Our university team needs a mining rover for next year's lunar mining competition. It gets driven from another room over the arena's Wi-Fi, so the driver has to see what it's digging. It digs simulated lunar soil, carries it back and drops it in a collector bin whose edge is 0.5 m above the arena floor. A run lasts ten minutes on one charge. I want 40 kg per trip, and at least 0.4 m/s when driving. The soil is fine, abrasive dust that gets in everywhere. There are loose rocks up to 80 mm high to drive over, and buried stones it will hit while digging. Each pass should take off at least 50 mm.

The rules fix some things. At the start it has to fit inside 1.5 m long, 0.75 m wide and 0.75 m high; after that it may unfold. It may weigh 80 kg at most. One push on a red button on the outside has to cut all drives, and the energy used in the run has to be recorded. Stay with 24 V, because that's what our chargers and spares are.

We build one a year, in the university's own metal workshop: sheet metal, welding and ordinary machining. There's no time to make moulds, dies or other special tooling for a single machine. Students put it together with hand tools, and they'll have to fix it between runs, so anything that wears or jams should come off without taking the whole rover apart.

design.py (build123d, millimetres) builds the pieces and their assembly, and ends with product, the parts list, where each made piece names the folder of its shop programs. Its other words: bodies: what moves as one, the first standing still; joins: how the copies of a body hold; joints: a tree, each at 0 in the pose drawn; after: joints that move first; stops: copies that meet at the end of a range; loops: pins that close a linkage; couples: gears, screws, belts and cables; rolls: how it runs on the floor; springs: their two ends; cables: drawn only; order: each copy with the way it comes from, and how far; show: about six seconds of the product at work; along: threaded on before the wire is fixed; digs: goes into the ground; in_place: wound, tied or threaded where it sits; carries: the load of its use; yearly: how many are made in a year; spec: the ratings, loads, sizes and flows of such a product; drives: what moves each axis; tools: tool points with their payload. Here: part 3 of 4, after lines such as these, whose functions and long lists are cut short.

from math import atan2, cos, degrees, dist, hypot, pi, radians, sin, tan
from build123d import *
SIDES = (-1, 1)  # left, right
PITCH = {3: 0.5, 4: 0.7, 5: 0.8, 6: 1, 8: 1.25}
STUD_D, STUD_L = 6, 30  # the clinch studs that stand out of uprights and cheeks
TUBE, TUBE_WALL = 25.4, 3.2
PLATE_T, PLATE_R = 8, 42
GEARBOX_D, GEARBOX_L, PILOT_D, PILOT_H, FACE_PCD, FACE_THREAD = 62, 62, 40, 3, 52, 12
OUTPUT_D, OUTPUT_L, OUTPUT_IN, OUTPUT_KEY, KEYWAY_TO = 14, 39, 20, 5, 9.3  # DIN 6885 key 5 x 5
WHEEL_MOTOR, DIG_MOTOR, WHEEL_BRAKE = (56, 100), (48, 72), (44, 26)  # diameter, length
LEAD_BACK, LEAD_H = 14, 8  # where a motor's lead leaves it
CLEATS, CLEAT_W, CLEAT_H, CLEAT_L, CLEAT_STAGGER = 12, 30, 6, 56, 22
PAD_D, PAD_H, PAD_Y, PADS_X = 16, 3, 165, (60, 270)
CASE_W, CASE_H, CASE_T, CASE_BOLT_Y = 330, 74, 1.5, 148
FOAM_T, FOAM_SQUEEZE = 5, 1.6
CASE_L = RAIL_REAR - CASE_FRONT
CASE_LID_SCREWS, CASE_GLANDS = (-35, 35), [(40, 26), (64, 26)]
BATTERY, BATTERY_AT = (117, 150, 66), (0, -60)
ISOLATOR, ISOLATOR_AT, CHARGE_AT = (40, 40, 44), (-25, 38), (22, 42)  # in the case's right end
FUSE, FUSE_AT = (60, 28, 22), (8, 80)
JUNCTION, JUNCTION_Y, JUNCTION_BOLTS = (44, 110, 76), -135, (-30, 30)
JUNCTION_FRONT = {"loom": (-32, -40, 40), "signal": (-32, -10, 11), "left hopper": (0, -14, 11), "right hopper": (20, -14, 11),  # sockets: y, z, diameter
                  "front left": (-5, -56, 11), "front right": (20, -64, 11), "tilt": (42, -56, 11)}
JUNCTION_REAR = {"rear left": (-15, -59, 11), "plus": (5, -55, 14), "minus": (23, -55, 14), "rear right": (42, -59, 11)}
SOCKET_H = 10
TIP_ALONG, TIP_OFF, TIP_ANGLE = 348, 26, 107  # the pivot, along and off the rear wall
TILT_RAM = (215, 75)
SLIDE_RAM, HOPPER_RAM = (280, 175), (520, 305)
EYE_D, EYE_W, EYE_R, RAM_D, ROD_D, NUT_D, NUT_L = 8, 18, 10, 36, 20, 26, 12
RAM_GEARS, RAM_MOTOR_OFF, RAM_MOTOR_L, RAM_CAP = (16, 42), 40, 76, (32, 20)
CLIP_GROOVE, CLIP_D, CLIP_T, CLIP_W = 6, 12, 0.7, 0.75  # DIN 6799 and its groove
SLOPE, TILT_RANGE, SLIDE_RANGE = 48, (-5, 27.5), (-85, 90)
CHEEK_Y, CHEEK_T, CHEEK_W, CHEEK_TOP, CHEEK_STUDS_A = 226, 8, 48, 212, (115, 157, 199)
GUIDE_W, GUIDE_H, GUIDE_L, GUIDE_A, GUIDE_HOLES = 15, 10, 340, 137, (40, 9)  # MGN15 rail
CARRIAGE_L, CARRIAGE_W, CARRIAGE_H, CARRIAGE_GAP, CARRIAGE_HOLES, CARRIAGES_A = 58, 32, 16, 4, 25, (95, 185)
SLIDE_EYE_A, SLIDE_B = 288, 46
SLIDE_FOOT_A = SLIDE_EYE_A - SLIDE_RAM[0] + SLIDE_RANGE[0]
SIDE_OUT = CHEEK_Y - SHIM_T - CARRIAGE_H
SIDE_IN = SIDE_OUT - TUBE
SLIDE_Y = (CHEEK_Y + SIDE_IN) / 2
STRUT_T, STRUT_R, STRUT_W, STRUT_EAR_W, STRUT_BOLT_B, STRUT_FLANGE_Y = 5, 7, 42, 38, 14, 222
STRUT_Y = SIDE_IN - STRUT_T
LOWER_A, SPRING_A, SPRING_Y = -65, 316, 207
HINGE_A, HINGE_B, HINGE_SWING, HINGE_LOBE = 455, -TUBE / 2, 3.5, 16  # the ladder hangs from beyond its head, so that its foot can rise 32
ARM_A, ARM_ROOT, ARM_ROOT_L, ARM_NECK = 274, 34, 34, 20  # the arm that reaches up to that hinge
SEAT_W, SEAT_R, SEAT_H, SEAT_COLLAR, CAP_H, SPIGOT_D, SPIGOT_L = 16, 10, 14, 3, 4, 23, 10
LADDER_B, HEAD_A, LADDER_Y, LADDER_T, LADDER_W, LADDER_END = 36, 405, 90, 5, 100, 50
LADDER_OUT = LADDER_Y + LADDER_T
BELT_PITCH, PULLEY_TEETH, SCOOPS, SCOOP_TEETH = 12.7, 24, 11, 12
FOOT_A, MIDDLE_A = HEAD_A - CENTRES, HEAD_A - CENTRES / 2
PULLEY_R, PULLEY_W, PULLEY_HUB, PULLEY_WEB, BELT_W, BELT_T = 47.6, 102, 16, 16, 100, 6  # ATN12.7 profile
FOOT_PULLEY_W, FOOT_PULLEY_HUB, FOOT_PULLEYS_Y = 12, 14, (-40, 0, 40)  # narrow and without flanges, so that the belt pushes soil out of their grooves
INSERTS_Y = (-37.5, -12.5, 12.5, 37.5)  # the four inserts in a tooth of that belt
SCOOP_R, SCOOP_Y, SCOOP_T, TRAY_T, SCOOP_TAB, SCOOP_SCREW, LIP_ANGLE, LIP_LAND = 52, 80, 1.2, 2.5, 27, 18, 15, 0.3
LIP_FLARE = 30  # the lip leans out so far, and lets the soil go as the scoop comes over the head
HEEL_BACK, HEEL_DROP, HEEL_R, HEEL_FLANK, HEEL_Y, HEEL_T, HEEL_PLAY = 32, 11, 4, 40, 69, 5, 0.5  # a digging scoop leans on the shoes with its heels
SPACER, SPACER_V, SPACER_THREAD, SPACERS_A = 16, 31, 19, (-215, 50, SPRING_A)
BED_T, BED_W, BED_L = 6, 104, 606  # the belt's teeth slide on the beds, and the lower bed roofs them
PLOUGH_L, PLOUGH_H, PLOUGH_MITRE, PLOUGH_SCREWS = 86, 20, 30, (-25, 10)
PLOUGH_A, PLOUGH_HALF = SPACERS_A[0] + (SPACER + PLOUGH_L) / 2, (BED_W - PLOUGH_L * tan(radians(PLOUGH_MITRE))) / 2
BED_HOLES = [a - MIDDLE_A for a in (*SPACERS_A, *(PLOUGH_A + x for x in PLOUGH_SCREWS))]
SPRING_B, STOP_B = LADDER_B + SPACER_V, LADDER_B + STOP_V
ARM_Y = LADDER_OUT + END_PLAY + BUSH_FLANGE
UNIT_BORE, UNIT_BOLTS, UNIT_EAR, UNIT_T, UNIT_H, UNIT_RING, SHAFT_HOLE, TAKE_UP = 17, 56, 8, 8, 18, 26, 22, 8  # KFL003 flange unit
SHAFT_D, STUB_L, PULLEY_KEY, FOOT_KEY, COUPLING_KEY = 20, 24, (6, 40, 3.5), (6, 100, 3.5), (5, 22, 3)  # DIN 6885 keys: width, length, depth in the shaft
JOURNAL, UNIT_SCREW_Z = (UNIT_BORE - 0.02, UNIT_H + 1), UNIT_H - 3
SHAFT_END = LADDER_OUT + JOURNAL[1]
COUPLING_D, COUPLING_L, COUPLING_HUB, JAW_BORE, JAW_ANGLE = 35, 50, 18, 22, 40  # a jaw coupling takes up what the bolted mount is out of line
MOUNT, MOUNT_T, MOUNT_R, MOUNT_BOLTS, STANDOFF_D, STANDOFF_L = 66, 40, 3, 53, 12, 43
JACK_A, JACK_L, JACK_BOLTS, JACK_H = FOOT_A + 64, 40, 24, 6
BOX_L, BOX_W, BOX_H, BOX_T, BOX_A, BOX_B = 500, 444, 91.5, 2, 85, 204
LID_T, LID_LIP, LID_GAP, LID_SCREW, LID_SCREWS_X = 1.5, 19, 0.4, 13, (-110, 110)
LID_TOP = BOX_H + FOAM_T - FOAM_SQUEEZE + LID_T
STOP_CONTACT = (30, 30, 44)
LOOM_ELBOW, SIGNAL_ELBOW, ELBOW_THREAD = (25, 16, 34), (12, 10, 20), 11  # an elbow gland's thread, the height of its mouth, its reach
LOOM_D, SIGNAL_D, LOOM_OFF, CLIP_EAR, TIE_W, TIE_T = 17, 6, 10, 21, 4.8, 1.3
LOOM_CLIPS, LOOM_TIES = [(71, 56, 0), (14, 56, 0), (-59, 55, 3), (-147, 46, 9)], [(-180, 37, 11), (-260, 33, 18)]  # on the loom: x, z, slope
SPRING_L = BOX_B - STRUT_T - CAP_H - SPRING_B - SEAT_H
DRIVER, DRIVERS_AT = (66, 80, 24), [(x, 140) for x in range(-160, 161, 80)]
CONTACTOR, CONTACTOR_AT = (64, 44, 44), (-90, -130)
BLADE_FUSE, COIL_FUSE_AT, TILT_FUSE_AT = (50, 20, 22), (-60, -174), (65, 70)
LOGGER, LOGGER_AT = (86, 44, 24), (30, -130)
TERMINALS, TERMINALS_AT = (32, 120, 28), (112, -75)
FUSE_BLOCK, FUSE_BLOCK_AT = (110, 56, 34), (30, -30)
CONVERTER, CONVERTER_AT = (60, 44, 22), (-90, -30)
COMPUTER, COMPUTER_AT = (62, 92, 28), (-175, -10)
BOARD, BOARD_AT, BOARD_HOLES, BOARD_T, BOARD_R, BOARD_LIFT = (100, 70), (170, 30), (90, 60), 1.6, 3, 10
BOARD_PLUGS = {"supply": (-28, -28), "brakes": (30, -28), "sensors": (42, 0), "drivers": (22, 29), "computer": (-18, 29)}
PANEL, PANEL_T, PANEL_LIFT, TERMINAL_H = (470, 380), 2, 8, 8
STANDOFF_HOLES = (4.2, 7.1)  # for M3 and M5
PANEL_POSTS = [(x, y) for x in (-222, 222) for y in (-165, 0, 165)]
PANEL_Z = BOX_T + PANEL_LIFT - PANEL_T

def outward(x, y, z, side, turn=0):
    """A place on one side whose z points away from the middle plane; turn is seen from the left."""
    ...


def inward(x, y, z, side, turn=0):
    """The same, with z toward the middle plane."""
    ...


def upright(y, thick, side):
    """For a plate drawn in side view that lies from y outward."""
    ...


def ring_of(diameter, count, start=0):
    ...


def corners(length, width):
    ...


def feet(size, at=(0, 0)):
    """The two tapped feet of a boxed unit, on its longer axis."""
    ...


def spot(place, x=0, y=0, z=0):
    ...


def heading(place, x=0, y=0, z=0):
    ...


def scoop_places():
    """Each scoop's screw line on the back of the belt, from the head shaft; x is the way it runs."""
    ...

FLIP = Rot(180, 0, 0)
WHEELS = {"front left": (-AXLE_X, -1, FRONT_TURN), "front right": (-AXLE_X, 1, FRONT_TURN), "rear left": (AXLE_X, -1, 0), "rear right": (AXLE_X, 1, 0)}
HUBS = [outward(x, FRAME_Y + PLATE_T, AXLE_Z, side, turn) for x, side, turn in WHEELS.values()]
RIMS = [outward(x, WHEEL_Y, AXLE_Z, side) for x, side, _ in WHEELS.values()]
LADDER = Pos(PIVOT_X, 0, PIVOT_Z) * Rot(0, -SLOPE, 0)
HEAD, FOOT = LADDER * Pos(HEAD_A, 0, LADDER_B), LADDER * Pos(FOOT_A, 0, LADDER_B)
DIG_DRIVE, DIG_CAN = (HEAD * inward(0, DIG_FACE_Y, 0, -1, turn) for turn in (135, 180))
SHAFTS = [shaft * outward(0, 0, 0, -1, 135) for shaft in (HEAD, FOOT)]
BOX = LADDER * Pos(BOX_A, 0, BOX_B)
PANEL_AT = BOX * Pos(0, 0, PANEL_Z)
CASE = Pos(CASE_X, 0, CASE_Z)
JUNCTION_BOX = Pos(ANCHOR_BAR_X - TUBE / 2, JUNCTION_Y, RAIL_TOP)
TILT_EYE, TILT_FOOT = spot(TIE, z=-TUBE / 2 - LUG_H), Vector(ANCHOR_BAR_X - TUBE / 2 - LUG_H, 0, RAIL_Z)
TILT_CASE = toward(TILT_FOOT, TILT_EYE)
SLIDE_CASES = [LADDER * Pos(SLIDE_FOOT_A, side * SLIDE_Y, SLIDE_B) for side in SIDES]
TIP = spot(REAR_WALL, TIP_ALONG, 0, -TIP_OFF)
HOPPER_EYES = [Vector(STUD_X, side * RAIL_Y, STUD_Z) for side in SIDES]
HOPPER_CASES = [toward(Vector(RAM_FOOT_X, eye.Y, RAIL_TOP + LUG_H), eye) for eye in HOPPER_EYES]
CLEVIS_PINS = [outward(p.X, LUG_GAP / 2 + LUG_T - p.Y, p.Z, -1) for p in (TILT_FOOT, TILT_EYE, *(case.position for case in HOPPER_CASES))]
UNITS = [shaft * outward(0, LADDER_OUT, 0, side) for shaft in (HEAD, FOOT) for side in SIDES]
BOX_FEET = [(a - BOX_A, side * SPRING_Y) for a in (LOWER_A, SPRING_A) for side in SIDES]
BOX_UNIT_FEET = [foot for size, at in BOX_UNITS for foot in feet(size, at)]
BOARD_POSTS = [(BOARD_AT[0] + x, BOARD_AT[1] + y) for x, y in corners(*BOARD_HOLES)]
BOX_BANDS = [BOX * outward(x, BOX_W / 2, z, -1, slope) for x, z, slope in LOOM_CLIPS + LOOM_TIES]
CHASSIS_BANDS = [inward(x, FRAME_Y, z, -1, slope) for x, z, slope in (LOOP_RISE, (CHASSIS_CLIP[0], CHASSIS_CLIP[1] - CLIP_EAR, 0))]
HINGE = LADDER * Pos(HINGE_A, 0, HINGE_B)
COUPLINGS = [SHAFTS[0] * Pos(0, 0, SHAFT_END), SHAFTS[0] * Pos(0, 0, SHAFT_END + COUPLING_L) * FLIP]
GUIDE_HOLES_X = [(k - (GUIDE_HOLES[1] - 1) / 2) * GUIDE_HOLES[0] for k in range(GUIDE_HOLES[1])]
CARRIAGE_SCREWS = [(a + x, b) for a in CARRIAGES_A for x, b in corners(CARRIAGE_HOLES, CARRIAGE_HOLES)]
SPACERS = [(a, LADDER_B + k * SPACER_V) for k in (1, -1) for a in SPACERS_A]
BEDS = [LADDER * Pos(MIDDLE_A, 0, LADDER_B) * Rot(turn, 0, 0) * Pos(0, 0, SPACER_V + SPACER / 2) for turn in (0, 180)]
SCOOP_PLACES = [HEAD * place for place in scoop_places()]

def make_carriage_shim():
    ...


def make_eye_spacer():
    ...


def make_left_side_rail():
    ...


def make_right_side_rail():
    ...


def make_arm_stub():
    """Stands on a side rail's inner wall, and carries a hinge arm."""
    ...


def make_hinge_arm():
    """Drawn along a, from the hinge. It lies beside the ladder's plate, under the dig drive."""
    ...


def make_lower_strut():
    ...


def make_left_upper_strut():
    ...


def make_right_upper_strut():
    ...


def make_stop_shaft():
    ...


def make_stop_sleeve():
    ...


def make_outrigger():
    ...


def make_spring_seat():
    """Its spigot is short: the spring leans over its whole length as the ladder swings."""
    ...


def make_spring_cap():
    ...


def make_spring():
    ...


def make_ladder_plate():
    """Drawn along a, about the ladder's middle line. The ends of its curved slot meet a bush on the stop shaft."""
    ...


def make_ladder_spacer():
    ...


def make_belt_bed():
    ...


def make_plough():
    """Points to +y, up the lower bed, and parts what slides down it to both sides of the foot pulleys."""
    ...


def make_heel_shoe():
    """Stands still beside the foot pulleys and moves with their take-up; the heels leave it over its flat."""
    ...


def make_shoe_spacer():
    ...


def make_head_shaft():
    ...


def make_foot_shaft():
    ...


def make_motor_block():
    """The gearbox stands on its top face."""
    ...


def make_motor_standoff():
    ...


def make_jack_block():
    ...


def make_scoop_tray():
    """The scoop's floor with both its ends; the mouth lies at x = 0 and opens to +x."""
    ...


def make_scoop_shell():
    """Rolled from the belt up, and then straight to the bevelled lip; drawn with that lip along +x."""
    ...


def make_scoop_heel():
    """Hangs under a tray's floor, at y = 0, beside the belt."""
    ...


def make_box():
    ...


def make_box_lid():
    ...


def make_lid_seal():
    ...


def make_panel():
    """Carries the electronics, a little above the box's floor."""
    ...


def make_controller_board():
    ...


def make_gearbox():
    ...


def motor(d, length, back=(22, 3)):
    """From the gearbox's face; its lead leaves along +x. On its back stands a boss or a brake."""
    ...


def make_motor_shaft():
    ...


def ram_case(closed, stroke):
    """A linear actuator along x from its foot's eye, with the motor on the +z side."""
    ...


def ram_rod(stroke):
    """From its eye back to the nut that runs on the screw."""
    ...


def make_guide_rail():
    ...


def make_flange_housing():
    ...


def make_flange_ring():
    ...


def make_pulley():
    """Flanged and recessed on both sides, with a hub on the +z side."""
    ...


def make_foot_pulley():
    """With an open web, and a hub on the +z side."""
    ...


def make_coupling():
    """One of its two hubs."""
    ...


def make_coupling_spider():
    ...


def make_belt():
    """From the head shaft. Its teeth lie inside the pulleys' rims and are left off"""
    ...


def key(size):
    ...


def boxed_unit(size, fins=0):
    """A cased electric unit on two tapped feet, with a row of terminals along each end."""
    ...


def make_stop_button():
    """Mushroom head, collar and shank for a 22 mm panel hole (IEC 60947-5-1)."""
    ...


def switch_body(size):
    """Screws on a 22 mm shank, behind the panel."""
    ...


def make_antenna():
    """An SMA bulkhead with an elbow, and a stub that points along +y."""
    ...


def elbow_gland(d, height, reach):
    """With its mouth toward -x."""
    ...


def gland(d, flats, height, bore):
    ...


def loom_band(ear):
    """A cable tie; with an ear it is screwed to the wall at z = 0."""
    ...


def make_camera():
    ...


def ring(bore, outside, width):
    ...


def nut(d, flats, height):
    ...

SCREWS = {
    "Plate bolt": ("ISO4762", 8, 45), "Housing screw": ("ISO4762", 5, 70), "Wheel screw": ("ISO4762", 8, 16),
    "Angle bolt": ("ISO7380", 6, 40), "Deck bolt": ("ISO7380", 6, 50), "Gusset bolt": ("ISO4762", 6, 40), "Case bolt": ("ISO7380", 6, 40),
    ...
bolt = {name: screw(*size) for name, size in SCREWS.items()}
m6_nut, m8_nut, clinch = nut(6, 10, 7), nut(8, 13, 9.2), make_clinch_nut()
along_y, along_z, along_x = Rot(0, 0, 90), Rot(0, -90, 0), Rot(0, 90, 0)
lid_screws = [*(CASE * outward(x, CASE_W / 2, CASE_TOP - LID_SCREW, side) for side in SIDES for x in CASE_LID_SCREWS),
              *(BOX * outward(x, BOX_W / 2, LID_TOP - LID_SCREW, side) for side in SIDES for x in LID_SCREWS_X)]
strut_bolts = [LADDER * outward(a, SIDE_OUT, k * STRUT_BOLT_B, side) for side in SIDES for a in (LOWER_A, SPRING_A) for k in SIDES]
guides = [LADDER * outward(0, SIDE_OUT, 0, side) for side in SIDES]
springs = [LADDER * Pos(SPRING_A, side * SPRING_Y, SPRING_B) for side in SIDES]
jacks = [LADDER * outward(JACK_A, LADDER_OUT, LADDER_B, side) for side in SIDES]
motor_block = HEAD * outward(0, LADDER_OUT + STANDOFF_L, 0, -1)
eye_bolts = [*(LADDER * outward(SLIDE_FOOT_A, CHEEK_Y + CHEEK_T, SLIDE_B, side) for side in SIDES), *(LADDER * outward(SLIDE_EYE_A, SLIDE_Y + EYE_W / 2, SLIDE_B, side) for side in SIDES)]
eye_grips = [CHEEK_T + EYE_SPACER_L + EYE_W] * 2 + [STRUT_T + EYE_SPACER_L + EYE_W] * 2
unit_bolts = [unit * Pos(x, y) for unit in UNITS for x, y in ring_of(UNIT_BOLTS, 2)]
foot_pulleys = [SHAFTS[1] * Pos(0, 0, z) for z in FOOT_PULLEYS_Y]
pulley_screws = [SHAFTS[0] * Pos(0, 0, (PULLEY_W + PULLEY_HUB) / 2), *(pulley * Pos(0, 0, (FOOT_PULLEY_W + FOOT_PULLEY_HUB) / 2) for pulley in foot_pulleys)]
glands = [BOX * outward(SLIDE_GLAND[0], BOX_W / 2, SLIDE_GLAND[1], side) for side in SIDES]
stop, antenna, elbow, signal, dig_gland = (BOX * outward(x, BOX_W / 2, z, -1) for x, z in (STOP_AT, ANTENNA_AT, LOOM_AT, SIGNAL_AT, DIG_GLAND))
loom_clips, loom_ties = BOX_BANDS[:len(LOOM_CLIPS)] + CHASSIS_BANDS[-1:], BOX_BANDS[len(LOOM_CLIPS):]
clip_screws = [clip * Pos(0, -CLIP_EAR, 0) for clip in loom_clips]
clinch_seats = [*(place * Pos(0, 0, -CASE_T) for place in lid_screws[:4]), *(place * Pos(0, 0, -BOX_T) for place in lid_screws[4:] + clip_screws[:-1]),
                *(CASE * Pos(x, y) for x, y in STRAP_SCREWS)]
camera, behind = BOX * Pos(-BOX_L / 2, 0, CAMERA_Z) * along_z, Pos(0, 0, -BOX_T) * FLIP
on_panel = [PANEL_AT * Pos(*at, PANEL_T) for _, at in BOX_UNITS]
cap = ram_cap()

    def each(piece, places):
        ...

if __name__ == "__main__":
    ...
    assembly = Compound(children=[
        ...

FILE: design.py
        *each(make_carriage_shim(), [guide * Pos(a, 0, CARRIAGE_H) for guide in guides for a in CARRIAGES_A]),  # Carriage shim
        *each(bolt["Carriage screw"], [LADDER * outward(a, CHEEK_Y + CHEEK_T, b, side) for side in SIDES for a, b in CARRIAGE_SCREWS]),  # Carriage screw
        *each(ram_case(*SLIDE_RAM), SLIDE_CASES),  # Slide actuator
        *each(cap, [case * Pos(SLIDE_RAM[0] - RAM_CAP[0], 0, 0) for case in SLIDE_CASES]),  # Slide actuator cap
        *each(ram_rod(SLIDE_RAM[1]), [case * Pos(SLIDE_EYE_A - SLIDE_FOOT_A, 0, 0) for case in SLIDE_CASES]),  # Slide actuator rod
        *each(make_eye_spacer(), [LADDER * outward(a, y, SLIDE_B, side) for a, y in ((SLIDE_FOOT_A, SLIDE_Y + EYE_W / 2), (SLIDE_EYE_A, SIDE_IN)) for side in SIDES]),  # Eye spacer
        *each(bolt["Eye bolt"], eye_bolts),  # Eye bolt
        *each(nut(8, 13, 6.8), [place * Pos(0, 0, -grip) * FLIP for place, grip in zip(eye_bolts, eye_grips)]),  # Eye nut

        LADDER * Pos(0, TUBE / 2 - SIDE_OUT, 0) * make_left_side_rail(),  # Left side rail-1
        LADDER * Pos(0, SIDE_OUT - TUBE / 2, 0) * make_right_side_rail(),  # Right side rail-1
        *each(make_arm_stub(), [LADDER * Pos(ARM_A, side * (SIDE_IN + ARM_Y + PLATE_T) / 2, HINGE_B) * along_y for side in SIDES]),  # Arm stub
        *each(make_hinge_arm(), [HINGE * upright(ARM_Y, PLATE_T, side) for side in SIDES]),  # Hinge arm
        *each(make_guide_rail(), [guide * Pos(GUIDE_A, 0, 0) for guide in guides]),  # Guide rail
        *each(bolt["Guide screw"], [guide * Pos(GUIDE_A + x, 0, GUIDE_H - 4.5) for guide in guides for x in GUIDE_HOLES_X]),  # Guide screw
        *each(make_lower_strut(), [LADDER * outward(LOWER_A, STRUT_Y, 0, side, 90 + 90 * side) for side in SIDES]),  # Lower strut
        LADDER * outward(SPRING_A, STRUT_Y, 0, -1) * make_left_upper_strut(),  # Left upper strut-1
        LADDER * outward(SPRING_A, STRUT_Y, 0, 1, 180) * make_right_upper_strut(),  # Right upper strut-1
        *each(bolt["Strut bolt"], strut_bolts),  # Strut bolt
        *each(m6_nut, [place * Pos(0, 0, -TUBE - STRUT_T) * FLIP for place in strut_bolts]),  # Strut nut
        LADDER * outward(LOWER_A, 0, STOP_B, 1) * make_stop_shaft(),  # Stop shaft-1
        *each(make_stop_sleeve(), [LADDER * inward(LOWER_A, STRUT_Y, STOP_B, side) for side in SIDES]),  # Stop sleeve
        *each(bolt["Stop screw"], [LADDER * outward(LOWER_A, SIDE_IN, STOP_B, side) for side in SIDES]),  # Stop screw
        *each(make_spring_seat(), springs),  # Spring seat
        *each(make_spring(), [spring * Pos(0, 0, SEAT_H) for spring in springs]),  # Spring
        *each(make_spring_cap(), [spring * Pos(0, 0, SEAT_H + SPRING_L + CAP_H) * FLIP for spring in springs]),  # Spring cap
        *each(make_outrigger(), [LADDER * outward(SPRING_A, LADDER_OUT, SPRING_B, side) for side in SIDES]),  # Outrigger
        *each(bolt["Outrigger screw"], [LADDER * outward(SPRING_A, SPRING_Y + SEAT_W / 2, SPRING_B, side) for side in SIDES]),  # Outrigger screw

        *each(make_ladder_plate(), [LADDER * Pos(0, 0, LADDER_B) * upright(LADDER_Y, LADDER_T, side) for side in SIDES]),  # Ladder plate
        *each(make_ladder_spacer(), [LADDER * Pos(a, 0, b) for a, b in SPACERS]),  # Ladder spacer
        *each(bolt["Spacer screw"], [LADDER * outward(a, LADDER_OUT, b, side) for side in SIDES for a, b in SPACERS if (a, b) != (SPRING_A, SPRING_B)]),  # Spacer screw
        *each(make_belt_bed(), BEDS),  # Belt bed
        *each(bolt["Bed screw"], [bed * Pos(x, 0, BED_T) for bed in BEDS for x in BED_HOLES[:len(SPACERS_A)]]),  # Bed screw
        BEDS[1] * Pos(PLOUGH_A - MIDDLE_A, 0, -PLOUGH_H / 2) * Rot(0, 0, -90) * make_plough(),  # Plough-1
        *each(bolt["Plough screw"], [BEDS[1] * Pos(x, 0, BED_T) for x in BED_HOLES[len(SPACERS_A):]]),  # Plough screw
        *each(make_flange_housing(), UNITS),  # Flange bearing
        *each(make_flange_ring(), UNITS),  # Flange bearing ring
        *each(bolt["Ring set screw"], [unit * outward(0, JOURNAL[0] / 2 + SCREWS["Ring set screw"][2], UNIT_SCREW_Z, -1) for unit in UNITS]),  # Ring set screw
        *each(bolt["Unit bolt"], [place * Pos(0, 0, UNIT_T) for place in unit_bolts[:4]]),  # Unit bolt
        *each(bolt["Shoe bolt"], [place * Pos(0, 0, UNIT_T) for place in unit_bolts[4:]]),  # Shoe bolt
        *each(make_shoe_spacer(), [place * Pos(0, 0, -LADDER_T) * FLIP for place in unit_bolts[4:]]),  # Shoe spacer
        *each(make_heel_shoe(), [FOOT * upright(HEEL_Y, HEEL_T, side) for side in SIDES]),  # Heel shoe
        *each(m6_nut, [place * Pos(0, 0, y - LADDER_OUT) * FLIP for place, y in zip(unit_bolts, [LADDER_Y] * 4 + [HEEL_Y] * 4)]),  # Unit nut
        *each(make_jack_block(), jacks),  # Jack block
        *each(bolt["Jack block screw"], [jack * Pos(0, k * JACK_BOLTS / 2, -LADDER_T) * FLIP for jack in jacks for k in SIDES]),  # Jack block screw
        *each(bolt["Jack screw"], [unit * Pos(UNIT_BOLTS / 2 + UNIT_EAR + SCREWS["Jack screw"][2], 0, JACK_H) * along_x for unit in UNITS[2:]]),  # Jack screw
        *each(nut(6, 10, 5.2), [jack * Pos(SPACER / 2, 0, JACK_H) * along_x for jack in jacks]),  # Jack nut
        SHAFTS[0] * make_head_shaft(),  # Head shaft-1
        SHAFTS[1] * make_foot_shaft(),  # Foot shaft-1
        SHAFTS[0] * make_pulley(),  # Pulley-1
        *each(make_foot_pulley(), foot_pulleys),  # Foot pulley
        SHAFTS[0] * Pos(SHAFT_D / 2 - PULLEY_KEY[2], 0, 0) * key(PULLEY_KEY),  # Pulley key-1
        SHAFTS[1] * Pos(SHAFT_D / 2 - FOOT_KEY[2], 0, 0) * key(FOOT_KEY),  # Foot key-1
        *each(bolt["Pulley set screw"], [place * outward(0, SHAFT_D / 2 + SCREWS["Pulley set screw"][2], 0, -1) for place in pulley_screws]),  # Pulley set screw
        SHAFTS[0] * Pos(OUTPUT_D / 2 - COUPLING_KEY[2], 0, SHAFT_END + STUB_L / 2) * key(COUPLING_KEY),  # Coupling key-1
        *each(make_coupling(), COUPLINGS),  # Coupling
        COUPLINGS[0] * Pos(0, 0, COUPLING_L / 2) * make_coupling_spider(),  # Coupling spider-1
        *each(bolt["Coupling set screw"], [hub * outward(0, OUTPUT_D / 2 + SCREWS["Coupling set screw"][2], COUPLING_HUB / 2, -1) for hub in COUPLINGS]),  # Coupling set screw
        motor_block * make_motor_block(),  # Motor block-1
        *each(make_motor_standoff(), [motor_block * Pos(x, y, -STANDOFF_L) for x, y in corners(MOUNT_BOLTS, MOUNT_BOLTS)]),  # Motor standoff
        *each(bolt["Mount screw"], [motor_block * Pos(x, y, MOUNT_T) for x, y in corners(MOUNT_BOLTS, MOUNT_BOLTS)]),  # Mount screw
        *each(m6_nut, [motor_block * Pos(x, y, -STANDOFF_L - LADDER_T) * FLIP for x, y in corners(MOUNT_BOLTS, MOUNT_BOLTS)]),  # Mount nut
        *each(bolt["Gearbox screw"], [motor_block * Pos(x, y) * FLIP for x, y in ring_of(FACE_PCD, 4)]),  # Gearbox screw
        DIG_DRIVE * make_gearbox(),  # Dig gearbox-1
        DIG_CAN * motor(*DIG_MOTOR),  # Dig motor-1
        DIG_DRIVE * make_motor_shaft(),  # Dig motor shaft-1
        HEAD * make_belt(),  # Belt-1
        *each(make_scoop_tray(), [place * Pos(-SCOOP_SCREW, 0, 0) for place in SCOOP_PLACES]),  # Scoop tray
        *each(make_scoop_shell(), [place * Pos(-SCOOP_SCREW, 0, 0) * Rot(0, -LIP_FLARE, 0) for place in SCOOP_PLACES]),  # Scoop shell
        *each(make_scoop_heel(), [place * Pos(-HEEL_BACK, 0, 0) * upright(HEEL_Y, HEEL_T, side) for place in SCOOP_PLACES for side in SIDES]),  # Scoop heel
        *each(bolt["Scoop screw"], [place * Pos(0, y, TRAY_T) for place in SCOOP_PLACES for y in INSERTS_Y]),  # Scoop screw

        BOX * make_box(),  # Box-1
        BOX * Pos(0, 0, LID_TOP) * FLIP * make_box_lid(),  # Box lid-1
        BOX * Pos(0, 0, LID_TOP - LID_T - FOAM_T) * make_lid_seal(),  # Lid seal-1
        *each(bolt["Box screw"], [BOX * Pos(x, y, BOX_T) for x, y in BOX_FEET]),  # Box screw
        *each(m6_nut, [BOX * Pos(x, y, -STRUT_T) * FLIP for x, y in BOX_FEET[:2]]),  # Box nut
        *each(clinch, [seat * FLIP for seat in clinch_seats]),  # Clinch nut
        *each(bolt["Lid screw"], [place * Pos(0, 0, LID_GAP + LID_T) for place in lid_screws]),  # Lid screw
        *each(boxed_unit(DRIVER, fins=7), on_panel[:5]),  # Motor driver
        on_panel[5] * boxed_unit(CONTACTOR),  # Contactor-1
        on_panel[6] * boxed_unit(LOGGER),  # Energy logger-1
        on_panel[7] * boxed_unit(TERMINALS),  # Terminal strip-1
        on_panel[8] * boxed_unit(FUSE_BLOCK),  # Fuse block-1
        on_panel[9] * boxed_unit(CONVERTER, fins=4),  # Converter-1
        on_panel[10] * boxed_unit(COMPUTER, fins=7),  # Computer-1
        on_panel[11] * boxed_unit(BLADE_FUSE),  # Coil fuse-1
        on_panel[12] * boxed_unit(BLADE_FUSE),  # Tilt fuse-1
        *each(bolt["Unit screw"], [PANEL_AT * Pos(x, y) * FLIP for x, y in BOX_UNIT_FEET]),  # Unit screw
        PANEL_AT * make_panel(),  # Panel-1
        *each(ring(5, STANDOFF_HOLES[1], PANEL_LIFT), [BOX * Pos(x, y, BOX_T + PANEL_LIFT) * FLIP for x, y in PANEL_POSTS]),  # Panel standoff
        *each(bolt["Panel screw"], [BOX * Pos(x, y) * FLIP for x, y in PANEL_POSTS]),  # Panel screw
        *each(ring(3, STANDOFF_HOLES[0], BOARD_LIFT), [PANEL_AT * Pos(x, y) for x, y in BOARD_POSTS]),  # Board standoff
        PANEL_AT * Pos(*BOARD_AT, BOARD_LIFT) * make_controller_board(),  # Controller board-1
        *each(bolt["Board screw"], [PANEL_AT * Pos(x, y, BOARD_LIFT + BOARD_T) for x, y in BOARD_POSTS]),  # Board screw
        stop * make_stop_button(),  # Stop button-1
        stop * behind * switch_body(STOP_CONTACT),  # Stop contact-1
        antenna * make_antenna(),  # Antenna-1
        antenna * behind * nut(6, 10, 3),  # Antenna nut-1
        elbow * elbow_gland(*LOOM_ELBOW),  # Loom gland-1
        elbow * behind * nut(LOOM_ELBOW[0], 32, 6),  # Loom gland nut-1
        signal * elbow_gland(*SIGNAL_ELBOW),  # Signal gland-1
        dig_gland * gland(16, 19, 25, 10),  # Dig gland-1
        dig_gland * behind * nut(16, 24, 8),  # Dig gland nut-1
        *each(gland(12, 15, 22, 6.5), glands),  # Gland
        *each(nut(12, 18, 6), [place * behind for place in (*glands, signal)]),  # Gland nut
        *each(loom_band(ear=True), loom_clips),  # Loom clip
        *each(bolt["Clip screw"], [place * Pos(0, 0, 2) for place in clip_screws]),  # Clip screw
        *each(loom_band(ear=False), loom_ties),  # Loom tie
        camera * make_camera(),  # Camera-1
        camera * behind * nut(16, 24, 8),  # Camera nut-1
    ])


# The product

def copies(name, count=1, first=1):
    return [f"{name}-{k}" for k in range(first, first + count)]


def share(k, counts):
    """The k-th of the equal shares of each named piece: a wheel's, or a side's."""
    return [copy for name, count in counts.items() for copy in copies(name, count, k * count + 1)]


def every(counts):
    return share(0, counts)


def made(name, material, finish, folder=None):
    return name, {"folder": folder or name.lower().replace(" ", "_"), "material": material, "finish": finish}


def bought(name, grams, finish, material="steel", **more):
    return {"bought": name, "grams": grams, "finish": finish, "material": material, **more}


def thread(d, start, end, male=False, pitch=None):
    return {"male": male, "d": d, "pitch": pitch or PITCH[d], "from": list(start), "to": list(end)}


def cased(name, size, grams, finish):
    return bought(name, grams, finish, "aluminium" if "aluminium" in finish else "PC", threads=[thread(4, (x, y, 0), (x, y, 8)) for x, y in feet(size)])


def gearmotor(use, name, grams):
    face = [thread(5, (x, y, 0), (x, y, -FACE_THREAD)) for x, y in ring_of(FACE_PCD, 4, 45)]
    return {f"{use} gearbox": bought(name, grams[0], "aluminium", threads=face), f"{use} motor": bought(name, grams[1], "black paint"), f"{use} motor shaft": bought(name, 70, "steel")}


def actuator(use, newtons, ram, grams):
    name = f"linear actuator 24 V 60 W, {newtons} N, stroke {ram[1]}, self-locking, with end switches and potentiometer, IP65"
    return {f"{use} actuator": bought(name, grams[0], "aluminium", "aluminium"), f"{use} actuator cap": bought(name, 10, "black plastic", "PA6"),
            f"{use} actuator rod": bought(name, grams[1], "stainless steel", "stainless steel")}


def put(names, way, travel=40, **more):
    return {"put": [names] if isinstance(names, str) else names, "from": [round(v, 6) for v in way], "travel": travel, **more}


def first(name):
    return {"put": [name]}


def one_by_one(names, way, travel=40):
    return [put(name, way, travel) for name in names]


def both_sides(counts, way=1, travel=60):
    """One step a side; the pieces come from outside, or with way -1 from the middle."""
    return [put(share(k, counts), (0, way * side, 0), travel) for k, side in enumerate(SIDES)]


def cable(d, finish, *stations):
    """Stations are (body, place, point) or (body, place, point, direction); without a direction the cable runs on smoothly."""
    points = [spot(place, *point) for _, place, point, *_ in stations]
    ways = [heading(s[1], *s[3]) if len(s) > 3 else (points[k] - points[k - 1]).normalized() + (points[k + 1] - points[k]).normalized() for k, s in enumerate(stations)]
    return {"d": d, "finish": finish, "through": [[s[0], list(point), list(way.normalized())] for s, point, way in zip(stations, points, ways)]}


def socket(name):
    """Where a cable ends in the junction box."""
    front = name in JUNCTION_FRONT
    y, z, _ = (JUNCTION_FRONT if front else JUNCTION_REAR)[name]
    return "chassis", JUNCTION_BOX, (-JUNCTION[0] - SOCKET_H if front else SOCKET_H, y, z), (1 if front else -1, 0, 0)


def on_chassis(*points):
    return [("chassis", Pos(), *(point if isinstance(point[0], tuple) else (point,))) for point in points]


def in_case(*points):
    return [("chassis", CASE, *point) for point in points]


def motor_lead(body, place, size, way=1):
    return body, place, (size[0] / 2 + LEAD_H, 0, LEAD_BACK - GEARBOX_L - size[1]), (way, 0, 0)


def ram_lead(body, place, way=1):
    return body, place, (sum(RAM_GEARS) / 2, 0, RAM_MOTOR_OFF + RAM_D / 2 + LEAD_H), (0, 0, way)


def gland_mouth(at, side, height=22):
    return "outer frame", BOX, (at[0], side * (BOX_W / 2 + height), at[1]), (0, side, 0)


def elbow_mouth(at, elbow):
    _, height, reach = elbow
    return "outer frame", BOX, (at[0] - reach, -BOX_W / 2 - height, at[1]), FORWARD


def in_bands(off):
    """Stations through every clip and tie and round the free loop, from the box down; off is the cable's distance from the loom's middle."""
    return [*(("outer frame", band, (0, -off, LOOM_OFF), FORWARD) for band in BOX_BANDS),
            *(("chassis", band, (0, -off, LOOM_OFF), BACK) for band in CHASSIS_BANDS), ("chassis", CHASSIS_BANDS[-1], (120, -off, LOOM_OFF), BACK)]


def in_bow(body, end, side):
    """One end of the bow in a slide actuator's lead; only gland and actuator hold it."""
    return body, LADDER, *((a, side * y, b) for a, y, b in end)


def terminal(size, at, end, across=0):
    """A point on one of a unit's two terminal rows, in the box."""
    x, y = feet(size, at)[end]
    return (x, y + across, PANEL_Z + PANEL_T + size[2] + TERMINAL_H) if size[0] > size[1] else (x + across, y, PANEL_Z + PANEL_T + size[2] + TERMINAL_H)


def jumper(d, finish, start, end, top=82):
    """Arches from one terminal to another, under the lid."""
    run, bend = Vector(end[0] - start[0], end[1] - start[1], 0), 3.6 * d
    step = run.normalized() * bend
    high = [Vector(*start[:2], top) + step, Vector(*end[:2], top) - step]
    stations = [(start, (0, 0, 1)), ((*start[:2], top - bend), (0, 0, 1)), *((tuple(p), tuple(run)) for p in high), ((*end[:2], top - bend), (0, 0, -1)), (end, (0, 0, -1))]
    return cable(d, finish, *(("outer frame", BOX, *s) for s in stations))


def wall_wire(d, finish, start, way, end, top=84):
    """From a fitting in the box's wall to a terminal."""
    run, bend = Vector(end[0] - start[0], end[1] - start[1], 0).normalized(), 3.6 * d
    return cable(d, finish, ("outer frame", BOX, start, way), ("outer frame", BOX, tuple(Vector(*end[:2], top) - run * bend), tuple(run)),
                 ("outer frame", BOX, (*end[:2], top - bend), (0, 0, -1)), ("outer frame", BOX, end, (0, 0, -1)))


def behind_wall(at, depth, side=-1, off=(0, 0)):
    """The inner end of a fitting in one of the box's sides, and the way on from there."""
    return (at[0] + off[0], side * (BOX_W / 2 - depth), at[1] + off[1]), (0, -side, 0)


def channel(driver, k):
    """One of a driver's two motor outputs."""
    return terminal(DRIVER, DRIVERS_AT[driver - 1], 1, 18 * k)


def board_plug(name):
    x, y = BOARD_PLUGS[name]
    return BOARD_AT[0] + x, BOARD_AT[1] + y, PANEL_Z + BOARD_LIFT + BOARD_T


BAR, SHEET, STAINLESS = "aluminium 6061-T6", "aluminium 5052-H32", "stainless steel 303"
UP, DOWN, FORWARD, BACK, LEFT, RIGHT = (0, 0, 1), (0, 0, -1), (-1, 0, 0), (1, 0, 0), (0, -1, 0), (0, 1, 0)
ALONG, ABOVE = heading(LADDER, x=1), heading(LADDER, z=1)
GUIDE, FLANGE_UNIT = f"linear guide MGN15H, {GUIDE_L} long, two carriages with wipers", "sealed flange bearing unit KFL003, bore 17"
STOP = "emergency stop switch 24 V 6 A, mushroom head, push-pull, 1 NC, IP65"
ISOLATOR_SWITCH = "battery isolator switch 48 V 100 A, rotary, IP65"
RAM_PARTS = ("actuator", "actuator cap", "actuator rod")
TURNING = {"Wheel motor shaft": 1, "Axle bearing inner ring": 2, "Inner spacer": 1, "Axle": 1, "Axle circlip": 1, "Wheel hub": 1, "Wheel disc": 2, "Rim": 1, "Cleat": CLEATS, "Wheel screw": 4}
ON_PANEL = {"Motor driver": 5, "Contactor": 1, "Coil fuse": 1, "Tilt fuse": 1, "Energy logger": 1, "Terminal strip": 1, "Fuse block": 1, "Converter": 1, "Computer": 1, "Controller board": 1}
HOPPER_RAMS = ("left", "right")
LOOM_CORES = [(5, 1, -1), (5, 1, 1), (5, 2, -1), (5, 2, 1), (3, 3, -1), (3, 3, 1)]  # each wheel's and hopper actuator's pair: width, driver, output
BATTERY_END, ISOLATOR_END = BATTERY_AT[1] + BATTERY[1] / 2, CASE_W / 2 - CASE_T - ISOLATOR[2]
MINUS_MOUTH, PLUS_MOUTH = ((8 - CASE_L / 2, *at) for at in CASE_GLANDS)
FUSE_ENDS, FUSE_TOP = [x for x, _ in feet(FUSE, FUSE_AT)], CASE_T + FUSE[2] + TERMINAL_H


def wheel_steps(k, name):
    """Bearing unit and wheel are built aside; the unit goes on with its gearmotor."""
    out, back = heading(HUBS[k], z=1), heading(HUBS[k], z=-1)
    one = {piece: f"{piece}-{k + 1}" for piece in ("Axle housing", "Bearing spacer", "Inner spacer", "Housing circlip", "Axle seal", "Axle", "Axle circlip", "Wheel hub", "Rim")}
    bearing = [[f"Axle bearing {part} ring-{2 * k + j}" for part in ("outer", "inner")] for j in (1, 2)]
    return [
        {"group": f"{name} bearing unit", "steps": [
            first(one["Axle housing"]), put(bearing[0], out, 60), put(one["Bearing spacer"], out, 60), put(one["Inner spacer"], out, 60),
            put(bearing[1], out), put(one["Housing circlip"], out), put(one["Axle seal"], out),
            put(one["Axle"], out, 70), put(one["Axle circlip"], back)]},  # the axle is pressed in against a tube under the inboard inner ring
        put(share(k, {"Wheel gearbox": 1, "Wheel motor": 1, "Wheel motor shaft": 1}), back, 70),
        put(f"@{name} bearing unit", out, 60), put(share(k, {"Housing screw": 4}), out, 100),
    ], [
        {"group": f"{name} wheel", "steps": [
            first(one["Wheel hub"]), put(f"Wheel disc-{2 * k + 1}", back), put(f"Wheel disc-{2 * k + 2}", out), put(one["Rim"], out, 130),
            *(put(cleat, heading(RIMS[k] * Rot(0, 0, 360 * j / CLEATS), x=1), 20) for j, cleat in enumerate(share(k, {"Cleat": CLEATS})))]},
        put(f"@{name} wheel", out, 100), put(share(k, {"Wheel screw": 4}), out, 80),
    ]

def side_frame(k, hand):
    """The carriages are pushed apart to reach the screws under them."""
    out, back, screws = (0, SIDES[k], 0), (0, -SIDES[k], 0), share(k, {"Guide screw": GUIDE_HOLES[1]})
    aside = {carriage: list(ALONG * way) for carriage, way in zip(share(k, {"Carriage": 2}), (-75, 80))}
    return {"group": f"{hand} side frame", "steps": [
        first(f"{hand.title()} side rail-1"), *one_by_one([f"Arm stub-{k + 1}", f"Hinge arm-{k + 1}", f"Pivot bush-{k + 3}"], back),
        put([f"Lower strut-{k + 1}", f"{hand.title()} upper strut-1"], back), put(share(k, {"Strut bolt": 4}), out, 50), put(share(k, {"Strut nut": 4}), back),
        put(share(k, {"Guide rail": 1, "Carriage": 2}), out), put(screws[:2] + screws[-2:], out), put(screws[2:-2], out, aside=aside)]}


def flange_steps(k):
    """The units at the foot hold the shoes with the same bolts."""
    out, back = heading(UNITS[k], z=1), heading(UNITS[k], z=-1)
    nuts = share(k, {"Unit nut": 2})
    bolts = [put(share(k, {"Unit bolt": 2}), out), *one_by_one(nuts, back, 13)] if k < 2 else [
        put(share(k - 2, {"Shoe spacer": 2}), ABOVE, 60), put(share(k - 2, {"Shoe bolt": 2}), out, 50), {"put": nuts, "path": [list(back * 12), list(ABOVE * 80)]}]
    return [put(share(k, {"Flange bearing": 1, "Flange bearing ring": 1}), out, 50), *bolts, put(f"Ring set screw-{k + 1}", heading(UNITS[k], y=-1))]


def plate_steps(k):
    return [first(f"Ladder plate-{k + 1}"), put(f"Jack block-{k + 1}", (0, SIDES[k], 0)), put(share(k, {"Jack block screw": 2}), (0, -SIDES[k], 0), 25)]


def pin_steps(k):
    return [put(f"Clevis pin-{k}", LEFT), put(f"Pin clip-{k}", heading(CLEVIS_PINS[k - 1], y=-1), 20)]


WHEEL_STEPS = [wheel_steps(k, name) for k, name in enumerate(WHEELS)]

product = {
    "name": "Lunar regolith mining rover",
    "yearly": 1,
    "pieces": {
        **dict(made(name, BAR, "aluminium") for name in (
            "Chassis rail", "Chassis leg", "Front bar", "Anchor bar", "Case bar", "Lug", "Front plate", "Rear plate", "Axle housing", "Bearing spacer", "Inner spacer",
            "Cleat", "Deck rail", "Post bar", "Post", "Gusset", "Fork", "Tip stop", "Front tube", "Skid", "Pivot block", "Doubler", "Cheek", "Tie bar", "Tie leg", "Eye spacer",
            "Left side rail", "Right side rail", "Arm stub", "Hinge arm", "Stop sleeve", "Spring seat", "Spring cap", "Outrigger", "Ladder plate", "Ladder spacer", "Jack block",
            "Shoe spacer", "Motor block", "Motor standoff")),
        **dict(made(name, SHEET, "aluminium") for name in (
            "Battery case", "Battery lid", "Battery strap", "Deck angle", "Hopper floor", "Hopper side", "Lower strut", "Left upper strut", "Right upper strut",
            "Box", "Box lid", "Panel")),
        **dict(made(name, STAINLESS, "stainless steel") for name in ("Axle", "Pivot pin", "Hopper sleeve")),
        **dict(made(name, "steel C45", "zinc steel") for name in ("Hopper stud", "Clevis pin", "Stop shaft", "Head shaft", "Foot shaft", "Heel shoe")),
        **dict(made(name, "stainless steel 304", "stainless steel") for name in ("Scoop tray", "Scoop heel", "Carriage shim")),
        **dict(made(name, "acetal (POM)", "white plastic") for name in ("Hopper bush", "Pivot bush")),
        **dict(made(name, "foam", "black foam") for name in ("Lid seal", "Battery seal", "Battery pad")),
        **dict([
            made("Wheel hub", BAR, "black paint"), made("Wheel disc", SHEET, "black paint"), made("Rim", SHEET, "#45484f paint"),
            made("Deck strip", BAR, "black anodised aluminium"), made("Belt bed", "HDPE", "black plastic"), made("Plough", "HDPE", "black plastic"),
            made("Scoop shell", "stainless steel 304", "#1b2488 paint"), made("Spring", "spring steel", "blackened steel"), made("Controller board", "FR4", "green")]),
        **{name: {"bought": f"{standard} M{d}x{length}", "finish": "blackened steel" if name == "Wheel screw" else "stainless steel"}
           for name, (standard, d, length) in SCREWS.items()},
        **{f"{use} nut": {"bought": "ISO7040 M6"} for use in ("Case", "Angle", "Deck", "Gusset", "Doubler", "Strut", "Unit", "Mount", "Box")},
        **{name: {"bought": size} for name, size in {
            "Plate nut": "ISO7040 M8", "Hopper nut": "ISO7040 M8", "Eye nut": "ISO4032 M8", "Jack nut": "ISO4032 M6", "Clinch nut": "CLINCH M4", "Case washer": "ISO7089 M6",
            "Pin clip": f"DIN6799 {CLIP_GROOVE}", "Clinch stud": f"STUD M{STUD_D}x{STUD_L}",
            "Board standoff": f"STANDOFF M3x{BOARD_LIFT}", "Panel standoff": f"STANDOFF M5x{PANEL_LIFT}", "Rest pad": f"FOOT {PAD_D}x{PAD_H}",
            "Axle bearing outer ring": "BEARING 6805", "Axle bearing inner ring": "BEARING 6805", "Gland": "GLAND M12", "Gland nut": "ISO4035 M12x1.5",
            "Battery gland": "GLAND M12", "Battery gland nut": "ISO4035 M12x1.5", "Dig gland": "GLAND M16", "Dig gland nut": "ISO4035 M16x1.5",
            "Camera nut": "ISO4035 M16x1.5", "Charge socket nut": "ISO4035 M16x1.5", "Antenna nut": "ISO4035 M6x0.75"}.items()},
        **gearmotor("Wheel", "geared DC motor 24 V 100 W, 4300 rpm, 139:1, with 12-count Hall encoder and spring-applied brake 24 V 6 W, 0.2 N m, IP65", (1050, 1150)),
        **gearmotor("Dig", "geared DC motor 24 V 300 W, 13000 rpm, 196:1, IP65", (1050, 620)),
        **actuator("Tilt", 1500, TILT_RAM, (850, 130)), **actuator("Slide", 750, SLIDE_RAM, (850, 160)), **actuator("Hopper", 750, HOPPER_RAM, (1150, 300)),
        "Housing circlip": bought("internal snap ring 37 x 1.5 of constant section 3.25, without lugs, for a DIN 472 groove", 4, "blackened steel", "spring steel", flexible=True),
        "Axle circlip": bought("external circlip DIN 471 25 x 1.2", 2, "blackened steel", "spring steel", flexible=True),
        "Axle seal": bought("shaft lip seal 28 x 37 x 6 NBR", 5, "black rubber", "rubber NBR"),
        "Guide rail": bought(GUIDE, 360, "steel"),
        "Carriage": bought(GUIDE, 92, "steel", threads=[thread(3, (x, y, CARRIAGE_H), (x, y, CARRIAGE_H - 5)) for x, y in corners(CARRIAGE_HOLES, CARRIAGE_HOLES)]),
        "Flange bearing": bought(FLANGE_UNIT, 70, "zinc"),
        "Flange bearing ring": bought(FLANGE_UNIT, 35, "steel", threads=[thread(4, (0, -UNIT_RING / 2, UNIT_SCREW_Z), (0, -UNIT_BORE / 2, UNIT_SCREW_Z))]),
        "Pulley": bought("timing pulley ATN12.7, 24 teeth, for a 100 belt, flanged, bore 20 with keyway", 1000, "black anodised aluminium", "aluminium",
                         threads=[thread(6, (0, -20, (PULLEY_W + PULLEY_HUB) / 2), (0, -10, (PULLEY_W + PULLEY_HUB) / 2))]),
        "Foot pulley": bought("timing pulley ATN12.7, 24 teeth, 12 wide, without flanges, bore 20 with keyway", 190, "black anodised aluminium", "aluminium",
                              threads=[thread(6, (0, -20, (FOOT_PULLEY_W + FOOT_PULLEY_HUB) / 2), (0, -10, (FOOT_PULLEY_W + FOOT_PULLEY_HUB) / 2))]),
        "Coupling": bought("steel hub of a jaw coupling 35 x 50, bore 14 with keyway", 130, "steel",
                           threads=[thread(5, (0, -COUPLING_D / 2, COUPLING_HUB / 2), (0, -OUTPUT_D / 2, COUPLING_HUB / 2))]),
        "Coupling spider": bought("spider of a jaw coupling 35, 64 Shore D, 21 N m rated, 42 peak", 5, "green plastic", "TPU"),
        "Belt": bought("timing belt 100 ATN12.7, 132 teeth, steel cords, pin joint, with M4 inserts", 960, "#3a3c40 rubber", "TPU",
                       threads=[thread(4, spot(place, y=y), spot(place, y=y, z=-BELT_T)) for place in scoop_places() for y in INSERTS_Y]),
        "Pulley key": bought("parallel key DIN 6885 A 6 x 6 x 40", 11, "steel"), "Coupling key": bought("parallel key DIN 6885 A 5 x 5 x 22", 4, "steel"),
        "Foot key": bought("parallel key DIN 6885 A 6 x 6 x 100", 28, "steel"),
        "Battery": bought("lithium-ion battery 24 V 10 Ah, 80 A peak, with protection board and thermistor", 1900, "blue plastic", "PC"),
        "Main fuse": cased("fuse holder with 50 A 58 V fuse", FUSE, 70, "black plastic"),
        "Isolator knob": bought(ISOLATOR_SWITCH, 25, "#d3122a plastic", "PA6", threads=[thread(22, (0, 0, 0), (0, 0, -14), True, 1.5)]),
        "Isolator contact": bought(ISOLATOR_SWITCH, 120, "black plastic", "PA6", threads=[thread(22, (0, 0, 0), (0, 0, 14), False, 1.5)]),
        "Charge socket": bought("charging socket 30 V 5 A, panel mount M16, keyed, with fused lead and dust cap", 25, "black plastic", "PA6",
                                threads=[thread(16, (0, 0, 0), (0, 0, -16), True, 1.5)]),
        "Junction box": bought("junction box IP67, eleven keyed sockets, 80 A, with brass inserts", 380, "dark grey plastic", "PA6",
                               threads=[thread(6, (0, y, -TUBE / 2), (-12, y, -TUBE / 2)) for y in JUNCTION_BOLTS]),
        "Motor driver": cased("dual motor driver 24 V 2 x 25 A, adjustable current limit on each output, serial and enable inputs", DRIVER, 110, "black anodised aluminium"),
        "Contactor": cased("contactor 100 A, coil 24 V 4 W with suppressor", CONTACTOR, 300, "black plastic"),
        "Coil fuse": cased("fuse holder with 2 A blade fuse", BLADE_FUSE, 20, "black plastic"),
        "Tilt fuse": cased("fuse holder with 10 A blade fuse", BLADE_FUSE, 20, "black plastic"),
        "Energy logger": cased("energy logger 60 V 100 A", LOGGER, 80, "blue plastic"),
        "Terminal strip": cased("signal terminal strip, 24 ways, 5 mm pitch, 10 A", TERMINALS, 140, "grey plastic"),
        "Fuse block": cased("fuse block 100 A, three 30 A, two 10 A and two 3 A blade fuses, with return bar", FUSE_BLOCK, 170, "black plastic"),
        "Converter": cased("DC-DC converter 24 V to 5 V 5 A", CONVERTER, 90, "aluminium"),
        "Computer": cased("single-board computer 5 V 8 W with Wi-Fi, in a finned case", COMPUTER, 160, "aluminium"),
        "Stop button": bought(STOP, 45, "#d3122a plastic", "PA6", threads=[thread(22, (0, 0, 0), (0, 0, -14), True, 1.5)]),
        "Stop contact": bought(STOP, 30, "black plastic", "PA6", threads=[thread(22, (0, 0, 0), (0, 0, 14), False, 1.5)]),
        "Antenna": bought("2.4 GHz loop antenna on an SMA bulkhead elbow", 20, "brass", "brass", threads=[thread(6, (0, 0, 0), (0, 0, -8), True, 0.75)]),
        **{f"{use} gland": bought(f"elbow cable gland M{d}", grams, "dark grey plastic", "PA6", threads=[thread(d, (0, 0, 0), (0, 0, -ELBOW_THREAD), True, 1.5)])
           for use, d, grams in (("Loom", LOOM_ELBOW[0], 50), ("Signal", SIGNAL_ELBOW[0], 10))},
        "Loom gland nut": bought("gland lock nut M25 x 1.5", 5, "dark grey plastic", "PA6", threads=[thread(LOOM_ELBOW[0], (0, 0, 0), (0, 0, 6), False, 1.5)]),
        "Loom clip": bought("nylon cable tie 4.8 with a screw eye", 2, "white plastic", "PA6"),
        "Loom tie": bought("nylon cable tie 4.8", 1, "white plastic", "PA6"),
        "Camera": bought("USB camera 5 V 1 W, panel mount M16, IP67", 25, "black plastic", "PC", threads=[thread(16, (0, 0, 0), (0, 0, -16), True, 1.5)]),
    },
    "bodies": {
        "chassis": copies("Chassis rail", 2),
        **{f"{name} wheel": share(k, TURNING) for k, name in enumerate(WHEELS)},
        "hopper": every({"Hopper floor": 1, "Hopper side": 2, "Front tube": 1, "Skid": 2, "Pivot block": 2, "Hopper bush": 4, "Doubler": 2, "Doubler screw": 2,
                         "Doubler nut": 2, "Hopper stud": 2, "Stud screw": 2}) + copies("Pin clip", 2, 5),
        **{f"{hand} hopper actuator": share(k, {"Hopper actuator": 1, "Hopper actuator cap": 1}) for k, hand in enumerate(HOPPER_RAMS)},
        **{f"{hand} hopper rod": share(k, {"Hopper actuator rod": 1}) for k, hand in enumerate(HOPPER_RAMS)},
        "tilt actuator": ["Tilt actuator-1", "Tilt actuator cap-1"],
        "tilt rod": ["Tilt actuator rod-1"],
        "cradle": every({"Cheek": 2, "Tie bar": 1, "Tie leg": 2, "Pivot pin": 2, "Pivot screw": 2, "Carriage": 4, "Carriage shim": 4, "Carriage screw": 16, "Slide actuator": 2,
                         "Slide actuator cap": 2, "Eye spacer": 2, "Eye bolt": 2, "Eye nut": 2}) + share(1, {"Lug": 2, "Clevis pin": 1, "Pin clip": 1}) + copies("Clinch stud", 6, 5),
        "outer frame": every({
            "Left side rail": 1, "Right side rail": 1, "Arm stub": 2, "Hinge arm": 2, "Guide rail": 2, "Guide screw": 2 * GUIDE_HOLES[1], "Lower strut": 2, "Left upper strut": 1,
            "Right upper strut": 1, "Strut bolt": 8, "Strut nut": 8, "Stop shaft": 1, "Stop sleeve": 2, "Stop screw": 2,
            "Spring": 2, "Spring cap": 2, "Slide actuator rod": 2, "Box": 1, "Box lid": 1, "Lid seal": 1, "Box screw": 4, "Box nut": 2, **ON_PANEL,
            "Unit screw": len(BOX_UNIT_FEET), "Panel": 1, "Panel standoff": 6, "Panel screw": 6, "Board standoff": 4, "Board screw": 4, "Stop button": 1,
            "Stop contact": 1, "Antenna": 1, "Antenna nut": 1, "Loom gland": 1, "Loom gland nut": 1, "Signal gland": 1, "Dig gland": 1, "Dig gland nut": 1, "Gland": 2,
            "Gland nut": 3, "Loom clip": 4, "Clip screw": 4, "Loom tie": len(LOOM_TIES), "Camera": 1, "Camera nut": 1})
        + share(1, {"Eye spacer": 2, "Eye bolt": 2, "Eye nut": 2, "Lid screw": 4}) + copies("Pivot bush", 4, 3) + copies("Clinch nut", 8, 5),
        "ladder": every({
            "Ladder plate": 2, "Ladder spacer": 6, "Spacer screw": 10, "Belt bed": 2, "Bed screw": 6, "Plough": 1, "Plough screw": 2, "Flange bearing": 4,
            "Unit bolt": 4, "Shoe bolt": 4, "Shoe spacer": 4, "Heel shoe": 2, "Unit nut": 8, "Jack block": 2, "Jack block screw": 4, "Jack screw": 2, "Jack nut": 2,
            "Motor block": 1, "Motor standoff": 4, "Mount screw": 4, "Mount nut": 4, "Gearbox screw": 4, "Dig gearbox": 1, "Dig motor": 1, "Belt": 1,
            "Scoop tray": SCOOPS, "Scoop shell": SCOOPS, "Scoop heel": 2 * SCOOPS, "Scoop screw": len(INSERTS_Y) * SCOOPS, "Spring seat": 2, "Outrigger": 2, "Outrigger screw": 2})
        + share(1, {"Pivot pin": 2, "Pivot screw": 2}),
        "head pulley": every({"Head shaft": 1, "Pulley": 1, "Pulley key": 1, "Pulley set screw": 1, "Flange bearing ring": 2, "Ring set screw": 2, "Coupling": 2,
                              "Coupling spider": 1, "Coupling key": 1, "Coupling set screw": 2, "Dig motor shaft": 1}),
        "foot pulley": every({"Foot shaft": 1, "Foot pulley": 3, "Foot key": 1}) + copies("Pulley set screw", 3, 2) + share(1, {"Flange bearing ring": 2, "Ring set screw": 2}),
    },
    "joins": [
        *([a, b, "weld"] for a, b in [  # TIG
            *((f"Chassis rail-{k + 1}", other) for k in (0, 1) for other in (*share(k, {"Chassis leg": 2}), "Anchor bar-1", "Case bar-1", *copies("Lug", 2, 5 + 2 * k))),
            *((bar, f"Chassis leg-{2 * k + j}") for k in (0, 1) for j, bar in ((1, "Front bar-1"), (2, "Case bar-2"))),
            *(("Anchor bar-1", lug) for lug in copies("Lug", 2)), *(("Tie bar-1", other) for other in copies("Lug", 2, 3) + copies("Tie leg", 2)),
            *zip(copies("Tie leg", 2), copies("Cheek", 2)), *(("Post bar-1", rail) for rail in copies("Deck rail", 2)), *zip(copies("Deck rail", 2), copies("Post", 2)),
            *((f"Post-{k + 1}", other) for k in (0, 1) for other in share(k, {"Fork": 2, "Tip stop": 1})),
            *((f"Arm stub-{k + 1}", other) for k, hand in enumerate(HOPPER_RAMS) for other in (f"{hand.title()} side rail-1", f"Hinge arm-{k + 1}")),
            *(("Hopper floor-1", other) for other in every({"Hopper side": 2, "Front tube": 1, "Skid": 2, "Pivot block": 2})),
            *((f"{part}-{k + 1}", disc) for k in range(4) for part in ("Wheel hub", "Rim") for disc in share(k, {"Wheel disc": 2})),
            *((f"Rim-{k + 1}", cleat) for k in range(4) for cleat in share(k, {"Cleat": CLEATS})),
            *((f"Scoop tray-{k + 1}", other) for k in range(SCOOPS) for other in share(k, {"Scoop shell": 1, "Scoop heel": 2}))]),
        *([a, b, "press"] for a, b in [
            *zip(copies("Axle housing", 4), copies("Axle seal", 4)),  # the bearings' outer rings slide in, and are shut in by a circlip
            *((f"Axle-{k + 1}", other) for k in range(4) for other in share(k, {"Axle bearing inner ring": 2})),
            *zip(copies("Pivot bush", 4), copies("Front plate", 2) + copies("Hinge arm", 2)),
            *zip(copies("Clinch stud", 10), sorted(copies("Front plate", 2) * 2) + sorted(copies("Cheek", 2) * 3)),
            *((f"Pivot block-{k + 1}", bush) for k in (0, 1) for bush in share(k, {"Hopper bush": 2})),
            *zip(copies("Clinch nut", 14), ["Battery case-1"] * 4 + ["Box-1"] * 8 + ["Battery case-1"] * 2),
            *(("Panel-1", post) for post in every({"Panel standoff": 6, "Board standoff": 4}))]),
        *([f"{holder}-{k}", f"{clip}-{k}", "snap"] for k in range(1, 5) for holder, clip in (("Axle housing", "Housing circlip"), ("Axle", "Axle circlip"))),
        *([pin, clip, "snap"] for pin, clip in zip(copies("Clevis pin", 4) + copies("Hopper stud", 2), copies("Pin clip", 6))),
        ["Box lid-1", "Lid seal-1", "glue"], ["Battery lid-1", "Battery seal-1", "glue"], ["Battery strap-1", "Battery pad-1", "glue"],
        *([f"Deck rail-{k + 1}", pad, "glue"] for k in (0, 1) for pad in share(k, {"Rest pad": 2})),
    ],
    "joints": [
        *({"name": f"{name} wheel", "type": "hinge", "on": "chassis", "moves": f"{name} wheel", "at": list(hub.position), "axis": LEFT} for name, hub in zip(WHEELS, HUBS)),
        {"name": "tilt", "type": "hinge", "on": "chassis", "moves": "cradle", "at": list(LADDER.position), "axis": LEFT, "range": TILT_RANGE},
        {"name": "slide", "type": "slide", "on": "cradle", "moves": "outer frame", "at": list(spot(LADDER, x=GUIDE_A)), "axis": list(ALONG), "range": SLIDE_RANGE, "after": {"tilt": TILT_RANGE[0]}},
        {"name": "spring hinge", "type": "hinge", "on": "outer frame", "moves": "ladder", "at": list(HINGE.position), "axis": RIGHT, "range": [0, HINGE_SWING]},
        {"name": "dig", "type": "hinge", "on": "ladder", "moves": "head pulley", "at": list(HEAD.position), "axis": RIGHT},
        {"name": "foot pulley", "type": "hinge", "on": "ladder", "moves": "foot pulley", "at": list(FOOT.position), "axis": RIGHT},
        {"name": "tip", "type": "hinge", "on": "chassis", "moves": "hopper", "at": list(TIP), "axis": RIGHT, "range": [0, TIP_ANGLE], "after": {"slide": SLIDE_RANGE[1], "tilt": TILT_RANGE[1]}},
        *(joint for name, case, rod, ram, eye in [("tilt", TILT_CASE, "tilt rod", TILT_RAM, TILT_EYE),
                                                  *((f"{hand} hopper", case, f"{hand} hopper rod", HOPPER_RAM, eye) for hand, case, eye in zip(HOPPER_RAMS, HOPPER_CASES, HOPPER_EYES))]
          for joint in ({"name": f"{name} actuator swing", "type": "hinge", "on": "chassis", "moves": f"{name} actuator", "at": list(case.position), "axis": RIGHT},
                        {"name": f"{name} actuator stroke", "type": "slide", "on": f"{name} actuator", "moves": rod, "at": list(eye), "axis": list(heading(case, x=1)),
                         "range": [ram[0] + out - (eye - case.position).length for out in (0, ram[1])]})),
    ],
    "loops": [{"between": ["tilt rod", "cradle"], "at": list(TILT_EYE), "axis": RIGHT},
              *({"between": [f"{hand} hopper rod", "hopper"], "at": list(eye), "axis": RIGHT} for hand, eye in zip(HOPPER_RAMS, HOPPER_EYES))],
    "stops": [  # an actuator's end switches act just before its nut meets case or cap
        *({"joint": use.lower(), "at": end, "between": [f"{use} actuator rod-1", f"{use} {part}-1"]}
          for use, ends in (("Slide", SLIDE_RANGE), ("Tilt", TILT_RANGE[::-1])) for end, part in zip(ends, RAM_PARTS)),
        *({"joint": "spring hinge", "at": end, "between": ["Ladder plate-1", "Pivot bush-5"]} for end in (0, HINGE_SWING)),
        {"joint": "tip", "at": 0, "between": ["Skid-1", "Rest pad-1"]}, {"joint": "tip", "at": TIP_ANGLE, "between": ["Hopper actuator rod-1", "Hopper actuator cap-1"]}],
    "couples": [{"follows": "foot pulley", "drive": "dig", "between": ["Foot pulley-2", "Pulley-1"], "belt": "Belt-1"}],
    "springs": [{"copy": f"Spring-{k + 1}", "from": ["ladder", list(spot(LADDER, SPRING_A, side * SPRING_Y, SPRING_B + SEAT_H))],
                 "to": ["outer frame", list(spot(LADDER, SPRING_A, side * SPRING_Y, SPRING_B + SEAT_H + SPRING_L))]} for k, side in enumerate(SIDES)],
    "rolls": {"along": FORWARD, "wheels": [[f"{name} wheel", *share(k, {"Cleat": CLEATS})] for k, name in enumerate(WHEELS)]},
    "digs": every({"Scoop tray": SCOOPS, "Scoop shell": SCOOPS, "Scoop heel": 2 * SCOOPS}),
    "drives": [
        *({"joint": f"{name} wheel", "by": share(k, {"Wheel motor": 1, "Wheel motor shaft": 1}), "rated": 22, "peak": 45, "speed": 185} for k, name in enumerate(WHEELS)),
        {"joint": "tilt", "by": ["Tilt actuator-1", "Tilt actuator rod-1"], "rated": 140, "peak": 170, "speed": 4},  # at the shortest lever
        {"joint": "slide", "by": ["Slide actuator-1", "Slide actuator rod-1"], "rated": 1500, "peak": 1800, "speed": 12},
        {"joint": "dig", "by": ["Dig motor-1", "Dig motor shaft-1"], "rated": 20, "peak": 32, "speed": 398},  # the peak is the driver's 17 A; any faster, and the soil is carried past the hopper
        {"joint": "tip", "by": ["Hopper actuator-1", "Hopper actuator rod-1"], "rated": 310, "peak": 370, "speed": 5},
    ],
    "tools": [{"on": "Hopper floor-1", "at": [240, 0, 430], "payload_kg": 40}],
    "carries": [{"on": ["Hopper floor-1"], "newtons": 400}],
